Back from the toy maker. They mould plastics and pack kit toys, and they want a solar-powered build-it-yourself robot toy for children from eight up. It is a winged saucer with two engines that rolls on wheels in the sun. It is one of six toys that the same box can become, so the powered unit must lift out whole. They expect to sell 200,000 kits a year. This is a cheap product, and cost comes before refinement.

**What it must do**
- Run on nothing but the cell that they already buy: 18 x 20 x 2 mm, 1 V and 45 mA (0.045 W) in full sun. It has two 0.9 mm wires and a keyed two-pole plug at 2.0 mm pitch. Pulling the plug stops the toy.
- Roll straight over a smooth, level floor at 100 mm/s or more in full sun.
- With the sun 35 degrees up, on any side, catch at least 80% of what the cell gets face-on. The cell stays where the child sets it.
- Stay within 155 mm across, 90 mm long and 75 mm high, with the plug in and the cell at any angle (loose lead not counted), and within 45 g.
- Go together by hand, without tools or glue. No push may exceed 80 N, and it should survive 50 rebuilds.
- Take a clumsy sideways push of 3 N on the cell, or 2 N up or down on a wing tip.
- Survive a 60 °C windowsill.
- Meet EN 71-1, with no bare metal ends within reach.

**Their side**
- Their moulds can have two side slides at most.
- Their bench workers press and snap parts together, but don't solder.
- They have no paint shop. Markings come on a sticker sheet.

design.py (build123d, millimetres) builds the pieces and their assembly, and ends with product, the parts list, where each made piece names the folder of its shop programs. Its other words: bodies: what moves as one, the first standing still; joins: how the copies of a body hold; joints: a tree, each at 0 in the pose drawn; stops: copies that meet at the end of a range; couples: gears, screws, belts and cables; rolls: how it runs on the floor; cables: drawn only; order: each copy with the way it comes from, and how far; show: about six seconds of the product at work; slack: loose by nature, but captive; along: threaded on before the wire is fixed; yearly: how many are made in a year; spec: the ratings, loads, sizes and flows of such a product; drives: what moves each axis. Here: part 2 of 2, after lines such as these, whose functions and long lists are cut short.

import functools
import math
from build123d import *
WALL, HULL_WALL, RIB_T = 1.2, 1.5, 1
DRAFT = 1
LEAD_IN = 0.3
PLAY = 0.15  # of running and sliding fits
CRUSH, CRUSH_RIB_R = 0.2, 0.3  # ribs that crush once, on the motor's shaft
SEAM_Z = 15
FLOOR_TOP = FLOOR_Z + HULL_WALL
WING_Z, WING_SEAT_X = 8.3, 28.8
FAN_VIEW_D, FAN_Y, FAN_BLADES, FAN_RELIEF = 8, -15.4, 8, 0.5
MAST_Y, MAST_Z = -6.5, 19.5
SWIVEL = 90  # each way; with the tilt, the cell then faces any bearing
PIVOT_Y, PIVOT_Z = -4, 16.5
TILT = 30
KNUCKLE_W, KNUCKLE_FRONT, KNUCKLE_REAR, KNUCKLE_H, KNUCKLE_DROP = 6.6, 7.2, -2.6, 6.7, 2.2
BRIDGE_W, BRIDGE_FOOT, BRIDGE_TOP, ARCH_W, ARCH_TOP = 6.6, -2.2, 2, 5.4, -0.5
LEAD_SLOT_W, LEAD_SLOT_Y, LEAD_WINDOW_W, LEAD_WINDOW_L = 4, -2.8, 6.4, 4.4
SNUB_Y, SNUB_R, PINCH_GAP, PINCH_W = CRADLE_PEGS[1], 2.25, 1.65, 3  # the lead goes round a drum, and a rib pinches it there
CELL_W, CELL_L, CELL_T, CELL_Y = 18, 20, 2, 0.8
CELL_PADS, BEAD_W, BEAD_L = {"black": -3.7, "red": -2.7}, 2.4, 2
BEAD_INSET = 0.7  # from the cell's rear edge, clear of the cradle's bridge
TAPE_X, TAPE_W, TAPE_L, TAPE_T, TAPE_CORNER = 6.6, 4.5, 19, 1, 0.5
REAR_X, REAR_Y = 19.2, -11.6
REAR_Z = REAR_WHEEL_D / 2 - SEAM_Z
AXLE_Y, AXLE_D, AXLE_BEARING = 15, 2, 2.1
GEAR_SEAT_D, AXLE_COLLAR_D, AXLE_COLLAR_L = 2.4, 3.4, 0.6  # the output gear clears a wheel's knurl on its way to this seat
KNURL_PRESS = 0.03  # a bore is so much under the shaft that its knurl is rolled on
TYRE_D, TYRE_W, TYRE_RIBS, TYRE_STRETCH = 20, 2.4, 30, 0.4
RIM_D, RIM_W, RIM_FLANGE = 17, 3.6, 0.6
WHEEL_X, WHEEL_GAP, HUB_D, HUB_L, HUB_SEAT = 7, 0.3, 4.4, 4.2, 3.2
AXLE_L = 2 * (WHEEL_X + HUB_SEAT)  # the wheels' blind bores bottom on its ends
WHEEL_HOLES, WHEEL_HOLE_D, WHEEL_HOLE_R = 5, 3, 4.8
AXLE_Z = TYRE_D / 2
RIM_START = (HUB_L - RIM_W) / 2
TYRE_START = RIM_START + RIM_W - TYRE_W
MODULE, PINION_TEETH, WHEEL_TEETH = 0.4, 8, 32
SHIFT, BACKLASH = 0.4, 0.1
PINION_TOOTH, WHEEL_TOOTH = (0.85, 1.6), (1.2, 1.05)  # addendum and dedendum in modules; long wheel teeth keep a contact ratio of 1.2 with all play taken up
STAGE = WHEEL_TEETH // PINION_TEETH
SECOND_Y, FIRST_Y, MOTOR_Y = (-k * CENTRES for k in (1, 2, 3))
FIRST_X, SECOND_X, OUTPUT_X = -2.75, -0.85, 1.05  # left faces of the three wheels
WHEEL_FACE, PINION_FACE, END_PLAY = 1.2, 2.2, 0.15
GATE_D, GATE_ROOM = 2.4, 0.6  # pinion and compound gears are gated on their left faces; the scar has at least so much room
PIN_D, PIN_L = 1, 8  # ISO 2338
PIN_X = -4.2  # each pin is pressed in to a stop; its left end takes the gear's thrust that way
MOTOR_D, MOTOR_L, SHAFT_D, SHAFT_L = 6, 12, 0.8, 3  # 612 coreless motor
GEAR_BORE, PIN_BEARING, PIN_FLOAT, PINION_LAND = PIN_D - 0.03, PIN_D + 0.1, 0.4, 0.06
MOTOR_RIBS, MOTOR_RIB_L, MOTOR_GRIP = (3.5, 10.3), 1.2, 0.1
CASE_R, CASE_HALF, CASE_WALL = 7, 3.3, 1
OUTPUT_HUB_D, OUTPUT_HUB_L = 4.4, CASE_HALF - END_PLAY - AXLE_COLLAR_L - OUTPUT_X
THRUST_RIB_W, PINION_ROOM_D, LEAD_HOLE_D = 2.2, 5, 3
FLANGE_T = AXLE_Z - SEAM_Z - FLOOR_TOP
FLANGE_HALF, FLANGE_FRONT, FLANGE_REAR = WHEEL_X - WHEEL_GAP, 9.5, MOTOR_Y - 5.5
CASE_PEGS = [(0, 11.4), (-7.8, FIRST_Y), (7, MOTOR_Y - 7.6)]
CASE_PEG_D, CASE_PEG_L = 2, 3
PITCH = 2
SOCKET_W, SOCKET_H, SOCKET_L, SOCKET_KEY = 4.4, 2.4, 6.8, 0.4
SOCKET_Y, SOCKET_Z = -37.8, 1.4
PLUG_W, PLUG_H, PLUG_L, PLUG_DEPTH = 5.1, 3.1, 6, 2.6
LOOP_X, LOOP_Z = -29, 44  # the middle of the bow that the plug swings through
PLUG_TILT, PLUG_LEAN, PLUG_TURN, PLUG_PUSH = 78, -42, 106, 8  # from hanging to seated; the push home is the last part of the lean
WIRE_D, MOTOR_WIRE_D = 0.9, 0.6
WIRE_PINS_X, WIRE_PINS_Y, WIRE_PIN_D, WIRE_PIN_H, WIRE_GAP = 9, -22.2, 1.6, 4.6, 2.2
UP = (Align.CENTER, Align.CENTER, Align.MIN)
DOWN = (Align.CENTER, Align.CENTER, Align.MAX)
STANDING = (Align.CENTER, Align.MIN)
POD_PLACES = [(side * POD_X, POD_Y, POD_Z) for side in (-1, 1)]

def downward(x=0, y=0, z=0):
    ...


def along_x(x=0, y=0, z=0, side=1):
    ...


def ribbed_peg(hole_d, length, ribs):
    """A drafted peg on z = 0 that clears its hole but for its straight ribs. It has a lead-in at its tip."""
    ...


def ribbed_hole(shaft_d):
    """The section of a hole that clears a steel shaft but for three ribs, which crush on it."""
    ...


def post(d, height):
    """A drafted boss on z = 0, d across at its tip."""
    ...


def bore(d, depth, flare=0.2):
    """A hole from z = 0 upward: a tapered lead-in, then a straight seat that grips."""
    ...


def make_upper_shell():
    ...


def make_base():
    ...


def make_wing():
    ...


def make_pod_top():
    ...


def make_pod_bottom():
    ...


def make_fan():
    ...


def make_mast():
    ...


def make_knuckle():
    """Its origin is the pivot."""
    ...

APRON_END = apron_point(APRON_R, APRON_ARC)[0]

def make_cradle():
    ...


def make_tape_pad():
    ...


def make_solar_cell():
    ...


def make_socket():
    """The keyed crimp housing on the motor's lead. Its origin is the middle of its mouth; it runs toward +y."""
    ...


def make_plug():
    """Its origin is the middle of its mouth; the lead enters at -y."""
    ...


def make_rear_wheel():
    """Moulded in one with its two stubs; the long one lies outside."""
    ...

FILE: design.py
def make_drive_wheel():
    # blind hub, pierced web and flanged rim
    rim, end = RIM_D / 2, RIM_START + RIM_W
    with BuildPart() as part:
        with BuildSketch(Plane.XZ):
            Polygon((0, 0), (HUB_D / 2, 0), (HUB_D / 2, RIM_START), (rim + RIM_FLANGE, RIM_START), (rim + RIM_FLANGE - 0.1, TYRE_START), (rim, TYRE_START),
                    (rim, end - LEAD_IN), (rim - LEAD_IN, end), (rim - RIB_T, end), (rim - WALL, TYRE_START), (HUB_D / 2, TYRE_START),
                    (HUB_D / 2 - 0.1, HUB_L), (0, HUB_L), align=None)
        revolve(axis=Axis.Z)
        add(bore(AXLE_D - KNURL_PRESS, HUB_SEAT), mode=Mode.SUBTRACT)
        with PolarLocations(WHEEL_HOLE_R, WHEEL_HOLES):
            Cylinder(WHEEL_HOLE_D / 2, HUB_L, align=UP, mode=Mode.SUBTRACT)
    return part.part


def make_tyre():
    # a ribbed ring that is stretched over its rim
    with BuildPart() as part:
        with BuildSketch():
            Circle(TYRE_D / 2)
            Circle((RIM_D - TYRE_STRETCH) / 2, mode=Mode.SUBTRACT)
            with PolarLocations(TYRE_D / 2 + 0.3, TYRE_RIBS, 180 / TYRE_RIBS):
                Circle(0.55, mode=Mode.SUBTRACT)
        extrude(amount=TYRE_W)
    return part.part


def make_axle():
    # rolled knurls, 0.1 proud, bite into the output gear and both wheels; it is drawn plain
    with BuildPart() as part:
        Cylinder(AXLE_D / 2, AXLE_L)
        chamfer(part.edges().filter_by(GeomType.CIRCLE), LEAD_IN)
        # the output gear's thicker seat, and the collar that it stops on
        with Locations((0, 0, OUTPUT_X)):
            Cone(AXLE_D / 2, GEAR_SEAT_D / 2, LEAD_IN, align=UP)
        with Locations((0, 0, OUTPUT_X + OUTPUT_HUB_L)):
            Cylinder(GEAR_SEAT_D / 2, OUTPUT_HUB_L - LEAD_IN, align=DOWN)
            Cylinder(AXLE_COLLAR_D / 2, AXLE_COLLAR_L, align=UP)
    return part.part


# Gearbox

def gear_outline(teeth, shift, addendum, dedendum, start):
    """Involute teeth of 20 degrees, the first centred on the angle start."""
    pressure, pitch = math.radians(20), MODULE * teeth / 2
    base, root, tip = pitch * math.cos(pressure), pitch + MODULE * (shift - dedendum), pitch + MODULE * (shift + addendum)
    half = (MODULE * (math.pi / 2 + 2 * shift * math.tan(pressure)) - BACKLASH / 2) / (2 * pitch) + math.tan(pressure) - pressure

    def point(radius, centre, side):
        roll = math.acos(min(base / radius, 1))
        angle = centre + side * (half - math.tan(roll) + roll)
        return radius * math.cos(angle), radius * math.sin(angle)

    foot = max(base, root)
    with BuildSketch() as outline:
        with BuildLine():
            for k in range(teeth):
                centre, step = math.radians(start) + k * 2 * math.pi / teeth, 2 * math.pi / teeth
                for side in (-1, 1):
                    ThreePointArc(*[point(r, centre, side) for r in (foot, (foot + tip) / 2, tip)])
                    if root < foot:
                        Line(point(root, centre, side), point(foot, centre, side))
                Line(point(tip, centre, -1), point(tip, centre, 1))
                Line(point(root, centre, 1), point(root, centre + step, -1))
        make_face()
    return outline.sketch


def pinion_outline():
    return gear_outline(PINION_TEETH, SHIFT, *PINION_TOOTH, 0)


def wheel_outline():
    return gear_outline(WHEEL_TEETH, -SHIFT, *WHEEL_TOOTH, 180 / WHEEL_TEETH)


def make_pinion():
    with BuildPart() as part:
        extrude(pinion_outline(), amount=PINION_FACE, dir=(0, 0, 1))
        extrude(ribbed_hole(SHAFT_D), amount=PINION_FACE, dir=(0, 0, 1), mode=Mode.SUBTRACT)
        with Locations((0, 0, PINION_FACE)):
            Cone((SHAFT_D - CRUSH) / 2 - 0.05, (SHAFT_D + PLAY) / 2 + 0.05, LEAD_IN, align=DOWN, mode=Mode.SUBTRACT)
    return part.part


def make_compound_gear():
    with BuildPart() as part:
        extrude(wheel_outline(), amount=WHEEL_FACE, dir=(0, 0, 1))
        extrude(pinion_outline(), amount=WHEEL_FACE + PINION_FACE, dir=(0, 0, 1))
        Cylinder(GEAR_BORE / 2, PIN_L, align=UP, mode=Mode.SUBTRACT)
        with Locations((0, 0, WHEEL_FACE + PINION_FACE)):
            Cone(GEAR_BORE / 2, GEAR_BORE / 2 + PLAY, LEAD_IN, align=DOWN, mode=Mode.SUBTRACT)
    return part.part


def make_output_gear():
    with BuildPart() as part:
        extrude(wheel_outline(), amount=WHEEL_FACE, dir=(0, 0, 1))
        Cylinder(OUTPUT_HUB_D / 2, OUTPUT_HUB_L, align=UP)
        with Locations(downward(z=OUTPUT_HUB_L)):
            add(bore(GEAR_SEAT_D - KNURL_PRESS, OUTPUT_HUB_L, flare=0.1), mode=Mode.SUBTRACT)
    return part.part


def gear_chamber(radius, half):
    """The upper half of a drafted drum round the three wheels."""
    with BuildPart() as part:
        with BuildSketch(Plane.YZ), Locations((FIRST_Y / 2, 0)):
            SlotCenterToCenter(-FIRST_Y, 2 * radius)
        extrude(amount=half, both=True)
        with BuildSketch(Plane.XZ):
            Trapezoid(2 * half, radius + 1, 90 - DRAFT, align=(Align.CENTER, Align.MIN))
        extrude(amount=radius - FIRST_Y + 1, both=True, mode=Mode.INTERSECT)
    return part.part


def gearbox_half():
    """Half the case, above the plane of its four shafts; its origin is the middle of the axle."""
    thrust_faces = [(FIRST_Y, FIRST_X + WHEEL_FACE + PINION_FACE + END_PLAY, 1),
                    (SECOND_Y, SECOND_X + WHEEL_FACE + PINION_FACE + END_PLAY, 1)]
    pin_seats = [(y, PIN_BEARING, PIN_X - END_PLAY, END_PLAY + PIN_L + PIN_FLOAT) for y in (FIRST_Y, SECOND_Y)]
    with BuildPart() as part:
        with BuildSketch():
            with Locations((0, FLANGE_REAR)):
                Rectangle(2 * FLANGE_HALF, FLANGE_FRONT - FLANGE_REAR, align=STANDING)
            with Locations((MOTOR_L / 2, MOTOR_Y)):
                Rectangle(MOTOR_L + 2 * WALL, 2 * (MOTOR_Y - FLANGE_REAR))
            with Locations(*CASE_PEGS):
                Circle(CASE_PEG_D / 2 + 1.6)
        extrude(amount=FLANGE_T)
        add(gear_chamber(CASE_R + CASE_WALL, CASE_HALF + WALL))
        with Locations(along_x(-CASE_HALF - WALL, MOTOR_Y)):
            Cylinder(MOTOR_D / 2 + CASE_WALL + 0.1, CASE_HALF + MOTOR_L + 2 * WALL, align=UP)
        with Locations(along_x()):
            Cylinder(HUB_D / 2, 2 * FLANGE_HALF)
        split(bisect_by=Plane.XY)
        # the chamber, with a rib at each free end of the compound gears, and a recess for the first one's gate
        with BuildPart(mode=Mode.SUBTRACT):
            add(gear_chamber(CASE_R, CASE_HALF))
            with Locations(along_x(FIRST_X, FIRST_Y)):
                Cylinder(GATE_D / 2 + PLAY, END_PLAY + GATE_ROOM, align=DOWN)
            for y, x, side in [*thrust_faces, (SECOND_Y, SECOND_X - END_PLAY - GATE_ROOM, -1)]:
                with BuildSketch(), Locations((x + side * CASE_HALF / 2, y)):
                    Rectangle(CASE_HALF, THRUST_RIB_W)
                extrude(amount=CASE_R + CASE_WALL, taper=-DRAFT / 2, mode=Mode.SUBTRACT)
        # the motor's seat, the leads' way out, pin seats and the axle's bearings
        with Locations(along_x(0, MOTOR_Y)):
            Cylinder((MOTOR_D + PLAY) / 2, MOTOR_L + PLAY, align=UP, mode=Mode.SUBTRACT)
            Cylinder(PINION_ROOM_D / 2, SHAFT_L + GATE_ROOM, align=DOWN, mode=Mode.SUBTRACT)
            Cylinder(LEAD_HOLE_D / 2, MOTOR_L + 2 * WALL, align=UP, mode=Mode.SUBTRACT)
        for y, d, start, length in [*pin_seats, (0, AXLE_BEARING, -AXLE_L / 2, AXLE_L)]:
            with BuildSketch(Plane.YZ.offset(start)), Locations((y, 0)):
                Circle(d / 2)
                Trapezoid(d + 2 * LEAD_IN, LEAD_IN, 35, align=STANDING)
            extrude(amount=length, mode=Mode.SUBTRACT)
        # lead-ins on the faces that place each shaft endwise
        for y, x, _ in [*thrust_faces, (0, CASE_HALF, 1), (MOTOR_Y, MOTOR_L + PLAY, 1)]:
            with BuildSketch(Plane.XZ.offset(-y)), Locations((x, 0)):
                RegularPolygon(LEAD_IN, 4)
            extrude(amount=LEAD_HOLE_D / 2 + 0.5, both=True, mode=Mode.SUBTRACT)
        # two pairs of short ribs grip the motor's can, far apart, so that it can't cock
        for x in MOTOR_RIBS:
            with BuildSketch(Plane.YZ.offset(x)), Locations((MOTOR_Y, 0)):
                with PolarLocations((MOTOR_D - MOTOR_GRIP) / 2 + CRUSH_RIB_R, 2, 60, 120):
                    RegularPolygon(CRUSH_RIB_R, 3, rotation=180)
            extrude(amount=MOTOR_RIB_L)
    return part.part


def make_gearbox_top():
    with BuildPart() as part:
        add(gearbox_half())
        with Locations(*CASE_PEGS):
            add(post(CASE_PEG_D + 2 * WALL, CASE_PEG_L))
            add(bore(CASE_PEG_D, CASE_PEG_L), mode=Mode.SUBTRACT)
    return part.part


def make_gearbox_bottom():
    with BuildPart() as part:
        mirror(gearbox_half(), about=Plane.XY)
        with Locations(*CASE_PEGS):
            add(ribbed_peg(CASE_PEG_D, CASE_PEG_L, 4))
            with Locations(downward(z=-FLANGE_T)):
                add(ribbed_peg(CASE_PEG_D, CASE_PEG_L, 3))
    return part.part


def make_motor():
    """Its origin is the middle of its front face; the can lies toward +z."""
    with BuildPart() as part:
        Cylinder(MOTOR_D / 2, MOTOR_L, align=UP)
        chamfer(part.edges().filter_by(GeomType.CIRCLE), 0.2)
        Cylinder(SHAFT_D / 2 + 0.02, MOTOR_L - 2, align=UP, mode=Mode.SUBTRACT)
    return part.part


def make_motor_shaft():
    with BuildPart() as part:
        with Locations((0, 0, -SHAFT_L)):
            Cylinder(SHAFT_D / 2, SHAFT_L + MOTOR_L - 2.05, align=UP)
        chamfer(part.edges().sort_by(Axis.Z)[0], 0.1)
    return part.part


def make_gear_pin():
    """ISO 2338"""
    with BuildPart() as part:
        Cylinder(PIN_D / 2, PIN_L, align=UP)
        chamfer(part.edges().filter_by(GeomType.CIRCLE), PIN_D / 10)
    return part.part


# Places in the toy: x along the wings, y toward the nose
HULL = Location((0, 0, SEAM_Z))
GEARBOX = Location((0, AXLE_Y, AXLE_Z))
FOOT = HULL * Location((0, MAST_Y, MAST_Z))
PIVOT = FOOT * Location((0, PIVOT_Y, PIVOT_Z))
TRAY = PIVOT * Location((0, 0, KNUCKLE_H))
SOCKET = HULL * Location((0, SOCKET_Y, SOCKET_Z))
LOOP = Location((LOOP_X, SOCKET_Y + PLUG_DEPTH / 2, LOOP_Z))
PLUG_SWING = LOOP * Rot(0, PLUG_TILT, 0) * Rot(-PLUG_LEAN, 0, 0) * Rot(0, 0, PLUG_TURN) * LOOP.inverse()
PLUG = PLUG_SWING.inverse() * SOCKET * Location((0, PLUG_DEPTH - 0.1, 0))
PODS = [HULL * Location(place) for place in POD_PLACES]
WHEELS = [GEARBOX * along_x(side * WHEEL_X, side=side) for side in (-1, 1)]

if __name__ == "__main__":
    wing, pod_top, pod_bottom, fan, tape_pad = make_wing(), make_pod_top(), make_pod_bottom(), make_fan(), make_tape_pad()
    rear_wheel, drive_wheel, tyre, compound_gear, gear_pin = make_rear_wheel(), make_drive_wheel(), make_tyre(), make_compound_gear(), make_gear_pin()
    assembly = Compound(children=[
        HULL * make_base(),  # Base-1
        HULL * make_upper_shell(),  # Upper shell-1
        *[HULL * Rot(0, 0, turn) * Location((WING_SEAT_X, 0, WING_Z)) * wing for turn in (180, 0)],  # Wing
        *[pod * pod_top for pod in PODS],  # Pod top
        *[pod * pod_bottom for pod in PODS],  # Pod bottom
        *[pod * Location((0, FAN_Y, 0), (90, 0, 0)) * fan for pod in PODS],  # Fan
        FOOT * make_mast(),  # Mast-1
        PIVOT * make_knuckle(),  # Knuckle-1
        TRAY * make_cradle(),  # Cradle-1
        *[TRAY * Location((x, CELL_Y, WALL)) * tape_pad for x in (-TAPE_X, TAPE_X)],  # Tape pad
        TRAY * Location((0, CELL_Y, WALL + TAPE_T)) * make_solar_cell(),  # Solar cell-1
        PLUG * make_plug(),  # Plug-1
        SOCKET * make_socket(),  # Socket-1
        *[HULL * along_x(side * REAR_X, REAR_Y, REAR_Z, side) * rear_wheel for side in (-1, 1)],  # Rear wheel
        GEARBOX * make_gearbox_bottom(),  # Gearbox bottom-1
        GEARBOX * make_gearbox_top(),  # Gearbox top-1
        GEARBOX * along_x(0, MOTOR_Y) * make_motor(),  # Motor-1
        GEARBOX * along_x(0, MOTOR_Y) * make_motor_shaft(),  # Motor shaft-1
        GEARBOX * along_x(-SHAFT_L, MOTOR_Y) * make_pinion(),  # Pinion-1
        *[GEARBOX * along_x(PIN_X, y) * gear_pin for y in (FIRST_Y, SECOND_Y)],  # Gear pin
        *[GEARBOX * along_x(x, y) * compound_gear for x, y in ((FIRST_X, FIRST_Y), (SECOND_X, SECOND_Y))],  # Compound gear
        GEARBOX * along_x(OUTPUT_X) * make_output_gear(),  # Output gear-1
        GEARBOX * along_x() * make_axle(),  # Axle-1
        *[place * drive_wheel for place in WHEELS],  # Drive wheel
        *[place * Location((0, 0, TYRE_START)) * tyre for place in WHEELS],  # Tyre
    ])


def at(place, x=0, y=0, z=0):
    return [round(v, 3) for v in (place * Location((x, y, z))).position]


def moulded(folder, finish, material="ABS"):
    return {"folder": folder, "material": material, "finish": finish}


def hinge(name, moves, place, axis=(1, 0, 0), on="hull", **more):
    return {"name": name, "type": "hinge", "on": on, "moves": moves, "at": place, "axis": list(axis), **more}


def cell_lead(colour, side):
    """From its pad, round the drum and through the pinch, down the window and out under the bridge. From there on it hangs free."""
    x, z = CELL_PADS[colour], WALL + TAPE_T / 2
    pinched = SNUB_R + PINCH_GAP / 2 - side * PINCH_GAP / 4
    way = [((x, CELL_Y - CELL_L / 2 + BEAD_INSET + BEAD_L, z), [0, 1, 0]),
           ((x, SNUB_Y, z), [0, 1, 0]),
           ((0, SNUB_Y + pinched, z), [1, 0, 0]),
           ((-x, SNUB_Y, z), [0, -1, 0]),
           ((-x - 1.2, LEAD_SLOT_Y - 1.4, z - WIRE_D / 2), [-0.3, -1, -0.3]),
           ((side / 2 - 0.7, APRON_END - 1, ARCH_TOP - 1.5 + side / 2), [-0.6, -1, 0.2])]
    return {"d": WIRE_D, "finish": f"{colour} plastic", "through": [
        *[["cradle", at(TRAY, *point), heading] for point, heading in way],
        ["plug", at(PLUG, side * PITCH / 2, -PLUG_L), list(Plane(PLUG).y_dir)]]}


def motor_lead(colour, side):
    """From the motor's end cap, between two pins on the floor, to its crimp in the socket."""
    apart = side * MOTOR_WIRE_D * 0.6
    return {"d": MOTOR_WIRE_D, "finish": f"{colour} plastic", "through": [
        ["hull", at(GEARBOX, MOTOR_L, MOTOR_Y - apart), [1, 0, 0]],
        ["hull", at(GEARBOX, MOTOR_L + 6 - apart, MOTOR_Y - 6, 1), [0, -1, 0.2]],
        ["hull", at(HULL, WIRE_PINS_X, WIRE_PINS_Y + apart, FLOOR_TOP + 3), [-1, 0, 0]],
        ["hull", at(SOCKET, -side * PITCH / 2, SOCKET_L), [0, -1, 0]]]}


def rolled_in(group, y):
    """The step that lowers one shaft into the case: its wheel meets the pinion behind it, and rolls down on it into the seats."""
    mesh = at(GEARBOX, 0, y - MODULE * WHEEL_TEETH / 2)
    return {"put": [f"@{group}"], "turn": {"at": mesh, "axis": [1, 0, 0], "angle": 12}, "path": [[0, 0.6, 0.6], [0, 0, 14]]}


WHITE, GREY, NATURAL = "#f4f3ee plastic", "#616f75 plastic", "#ecebe0 plastic"
MOTOR = "coreless DC motor 6 x 12, 1 V 35 mA, 8000 rpm"
MOTOR_RPM, MOTOR_RATED, MOTOR_STALL, STAGE_EFFICIENCY = 8000, 0.02e-3, 0.029e-3, 0.9  # torques in N m; the cell's 45 mA limit the stall
RATIO = STAGE ** 3
ABOVE, BELOW, LEFT, RIGHT = [0, 0, 1], [0, 0, -1], [-1, 0, 0], [1, 0, 0]

product = {
    "name": "Solar saucer",
    "yearly": 200000,
    "pieces": {
        "Base": moulded("base", GREY),
        "Upper shell": moulded("upper_shell", WHITE),
        "Wing": moulded("wing", GREY),
        "Pod top": moulded("pod_top", GREY),
        "Pod bottom": moulded("pod_bottom", GREY),
        "Fan": moulded("fan", "#3a3836 plastic"),
        "Mast": moulded("mast", WHITE),
        "Knuckle": moulded("knuckle", WHITE),
        "Cradle": moulded("cradle", WHITE),
        "Rear wheel": moulded("rear_wheel", GREY),
        "Drive wheel": moulded("drive_wheel", GREY),
        "Tyre": moulded("tyre", "black rubber", "TPE"),
        "Gearbox bottom": moulded("gearbox_bottom", GREY),
        "Gearbox top": moulded("gearbox_top", GREY),
        "Pinion": moulded("pinion", NATURAL, "acetal (POM)"),
        "Compound gear": moulded("compound_gear", NATURAL, "acetal (POM)"),
        "Output gear": moulded("output_gear", NATURAL, "acetal (POM)"),
        "Axle": {"folder": "axle", "material": "cold-heading steel C10C", "finish": "nickel"},
        "Tape pad": {"folder": "tape_pad", "material": "foam", "finish": "#e4e4e0 plastic"},
        "Gear pin": {"bought": "ISO2338 1x8"},
        "Motor": {"bought": MOTOR, "finish": "nickel", "material": "steel", "grams": 1.5},
        "Motor shaft": {"bought": MOTOR, "finish": "steel", "material": "steel", "grams": 0.05},
        "Solar cell": {"bought": "solar cell 18 x 20, 1 V 45 mA, resin coated, with lead", "finish": "#24242c plastic", "material": "epoxy", "grams": 1.3},
        "Plug": {"bought": "wire plug, keyed, 2 poles, 2.0 pitch, 2 A", "finish": "#f0eff4 plastic", "material": "PA6", "grams": 0.15},
        "Socket": {"bought": "wire socket, keyed, 2 poles, 2.0 pitch, 2 A, crimped on the motor's lead", "finish": "#f0eff4 plastic", "material": "PA6", "grams": 0.15},
    },
    "bodies": {
        "hull": ["Base-1"],
        "axle": ["Axle-1", "Output gear-1", "Drive wheel-1", "Drive wheel-2", "Tyre-1", "Tyre-2"],
        "second gear": ["Compound gear-2", "Gear pin-2"],
        "first gear": ["Compound gear-1", "Gear pin-1"],
        "rotor": ["Motor shaft-1", "Pinion-1"],
        "left rear wheel": ["Rear wheel-1"],
        "right rear wheel": ["Rear wheel-2"],
        "left wing": ["Wing-1"],
        "right wing": ["Wing-2"],
        "mast": ["Mast-1"],
        "cradle": ["Knuckle-1", "Cradle-1", "Tape pad-1", "Tape pad-2", "Solar cell-1"],
        "plug": ["Plug-1"],
    },
    "joins": [
        ["Upper shell-1", "Base-1", "press"],
        ["Gearbox bottom-1", "Base-1", "press"],
        ["Gearbox top-1", "Gearbox bottom-1", "press"],
        ["Pinion-1", "Motor shaft-1", "press"],
        ["Output gear-1", "Axle-1", "press"],
        ["Knuckle-1", "Mast-1", "snap"],
        ["Cradle-1", "Knuckle-1", "press"],
        ["Mast-1", "Upper shell-1", "snap"],
        *[join for n in (1, 2) for join in (
            [f"Drive wheel-{n}", "Axle-1", "press"],
            [f"Tyre-{n}", f"Drive wheel-{n}", "press"],  # stretched on
            [f"Pod top-{n}", f"Pod bottom-{n}", "press"],
            [f"Pod bottom-{n}", "Upper shell-1", "press"],
            [f"Gear pin-{n}", f"Compound gear-{n}", "press"],
            [f"Rear wheel-{n}", "Base-1", "snap"],
            [f"Wing-{n}", "Upper shell-1", "snap"],
            [f"Tape pad-{n}", "Cradle-1", "glue"],  # the tape is self-adhesive on both faces
            [f"Tape pad-{n}", "Solar cell-1", "glue"])],
    ],
    "joints": [
        hinge("drive", "axle", at(GEARBOX)),
        hinge("second gear", "second gear", at(GEARBOX, SECOND_X, SECOND_Y)),
        hinge("first gear", "first gear", at(GEARBOX, FIRST_X, FIRST_Y)),
        hinge("motor", "rotor", at(GEARBOX, 0, MOTOR_Y)),
        hinge("left rear wheel", "left rear wheel", at(HULL, -REAR_X, REAR_Y, REAR_Z)),
        hinge("right rear wheel", "right rear wheel", at(HULL, REAR_X, REAR_Y, REAR_Z)),
        hinge("left wing", "left wing", at(HULL, -WING_SEAT_X, 0, WING_Z), holds_by=["Wing-1", "Upper shell-1"]),
        hinge("right wing", "right wing", at(HULL, WING_SEAT_X, 0, WING_Z), holds_by=["Wing-2", "Upper shell-1"]),
        hinge("swivel", "mast", at(FOOT), (0, 0, 1), range=[-SWIVEL, SWIVEL], holds_by=["Mast-1", "Upper shell-1"]),
        hinge("tilt", "cradle", at(PIVOT), on="mast", range=[-TILT, TILT], holds_by=["Knuckle-1", "Mast-1"]),
        {"name": "plug", "type": "ball", "on": "cradle", "moves": "plug", "at": at(LOOP), "axis": ABOVE, "slack": True},
    ],
    "stops": [*[{"joint": "tilt", "at": angle, "between": ["Knuckle-1", "Mast-1"]} for angle in (-TILT, TILT)],
              *[{"joint": "swivel", "at": angle, "between": ["Mast-1", "Upper shell-1"]} for angle in (-SWIVEL, SWIVEL)]],
    "couples": [
        {"follows": "second gear", "drive": "drive", "ratio": -STAGE, "between": ["Compound gear-2", "Output gear-1"]},
        {"follows": "first gear", "drive": "second gear", "ratio": -STAGE, "between": ["Compound gear-1", "Compound gear-2"]},
        {"follows": "motor", "drive": "first gear", "ratio": -STAGE, "between": ["Pinion-1", "Compound gear-1"]},
    ],
    "drives": [{"joint": "drive", "by": ["Motor-1", "Motor shaft-1"], "rated": MOTOR_RATED * RATIO * STAGE_EFFICIENCY ** 3,
                "peak": MOTOR_STALL * RATIO * STAGE_EFFICIENCY ** 3, "speed": MOTOR_RPM * 6 / RATIO, "brake": False}],
    "rolls": {"along": [0, 1, 0], "driven_by": "drive",
              "wheels": [["drive", "Tyre-1", "Tyre-2"], ["left rear wheel", "Rear wheel-1"], ["right rear wheel", "Rear wheel-2"]]},
    # One rail: the solar cell, 1 V and 45 mA in full sun. Its lead ends in the plug, which is the switch.
    # 68 mm of that lead hang free beyond the cradle's bridge. Plugged in it needs 49, and 64 with swivel and tilt on their stops
    # The motor (35 mA, 45 stalled) is bought with its own lead, which ends in the keyed socket.
    # Pulling the plug stops the toy. It has no board, driver, brake, encoder, sensor or battery.
    "cables": [cell_lead("black", -1), cell_lead("red", 1), motor_lead("black", 1), motor_lead("red", -1)],
    "order": [
        # The factory builds the gearbox with its wheels, and the cradle with its cell.
        {"group": "motor", "steps": [{"put": ["Motor-1", "Motor shaft-1"]}, {"put": ["Pinion-1"], "from": LEFT, "travel": 5}]},
        *[{"group": f"gear {n}", "steps": [{"put": [f"Compound gear-{n}"]}, {"put": [f"Gear pin-{n}"], "from": RIGHT, "travel": 10}]} for n in (1, 2)],
        *[{"group": f"wheel {n}", "steps": [{"put": [f"Drive wheel-{n}"]}, {"put": [f"Tyre-{n}"], "from": way, "travel": 5}]} for n, way in ((1, LEFT), (2, RIGHT))],
        {"group": "axle", "steps": [{"put": ["Axle-1"]}, {"put": ["Output gear-1"], "from": LEFT, "travel": 16}]},
        {"group": "gearbox", "steps": [
            {"put": ["Gearbox bottom-1"]},
            {"put": ["@motor"], "from": ABOVE, "travel": 10},
            rolled_in("gear 1", FIRST_Y),
            rolled_in("gear 2", SECOND_Y),
            rolled_in("axle", 0),
            {"put": ["Gearbox top-1"], "from": ABOVE, "travel": 12},
            {"put": ["@wheel 1"], "from": LEFT, "travel": 8},
            {"put": ["@wheel 2"], "from": RIGHT, "travel": 12}]},
        # The plug is dropped through the cradle's window and the lead pressed into its pinch before the cell is stuck down
        {"group": "cradle", "steps": [
            {"put": ["Knuckle-1"]},
            {"put": ["Cradle-1"], "from": ABOVE, "travel": 10},
            {"put": ["Tape pad-1", "Tape pad-2"], "from": ABOVE, "travel": 6},
            {"put": ["Solar cell-1"], "from": ABOVE, "travel": 6}]},
        # The builder pushes the rest together, with no tool.
        *[{"group": f"pod {n}", "steps": [
            {"put": [f"Pod bottom-{n}"]},
            {"put": [f"Fan-{n}"], "from": ABOVE, "travel": 8},
            {"put": [f"Pod top-{n}"], "from": ABOVE, "travel": 10}]} for n in (1, 2)],
        {"put": ["Base-1"]},
        {"put": ["Rear wheel-1", "Rear wheel-2"], "from": BELOW, "travel": 6},
        {"put": ["@gearbox"], "from": ABOVE, "travel": 22},
        {"put": ["Socket-1"], "from": ABOVE, "travel": 6},
        {"put": ["Upper shell-1"], "from": ABOVE, "travel": 10},
        *[{"put": [f"@pod {n}"], "from": ABOVE, "travel": 22} for n in (1, 2)],
        {"put": ["Wing-1"], "from": LEFT, "travel": 20},
        {"put": ["Wing-2"], "from": RIGHT, "travel": 20},
        {"put": ["Mast-1"], "from": ABOVE, "travel": 20},
        {"put": ["@cradle"], "from": ABOVE, "travel": 12},
        {"put": ["Plug-1"], "from": [0, -1, 0], "travel": 10},
    ],
    "show": [
        {"move": {"swivel": 70, "tilt": -28, "left wing": 25, "right wing": 25}, "seconds": 0.9},
        {"move": {"swivel": -45, "tilt": 20}, "seconds": 1},
        {"move": {"swivel": 0, "tilt": 0, "left wing": 0, "right wing": 0}, "seconds": 0.6},
        {"move": {"plug.tilt": PLUG_TILT, "plug.lean": PLUG_LEAN - PLUG_PUSH, "plug.turn": PLUG_TURN}, "seconds": 1},
        {"move": {"plug.lean": PLUG_LEAN}, "seconds": 0.3},
        {"move": {"drive": -1800}, "seconds": 2.4, "steady": True},
    ],
    "spec": {"grams": 35, "volts": 1, "watts": 0.045},
}
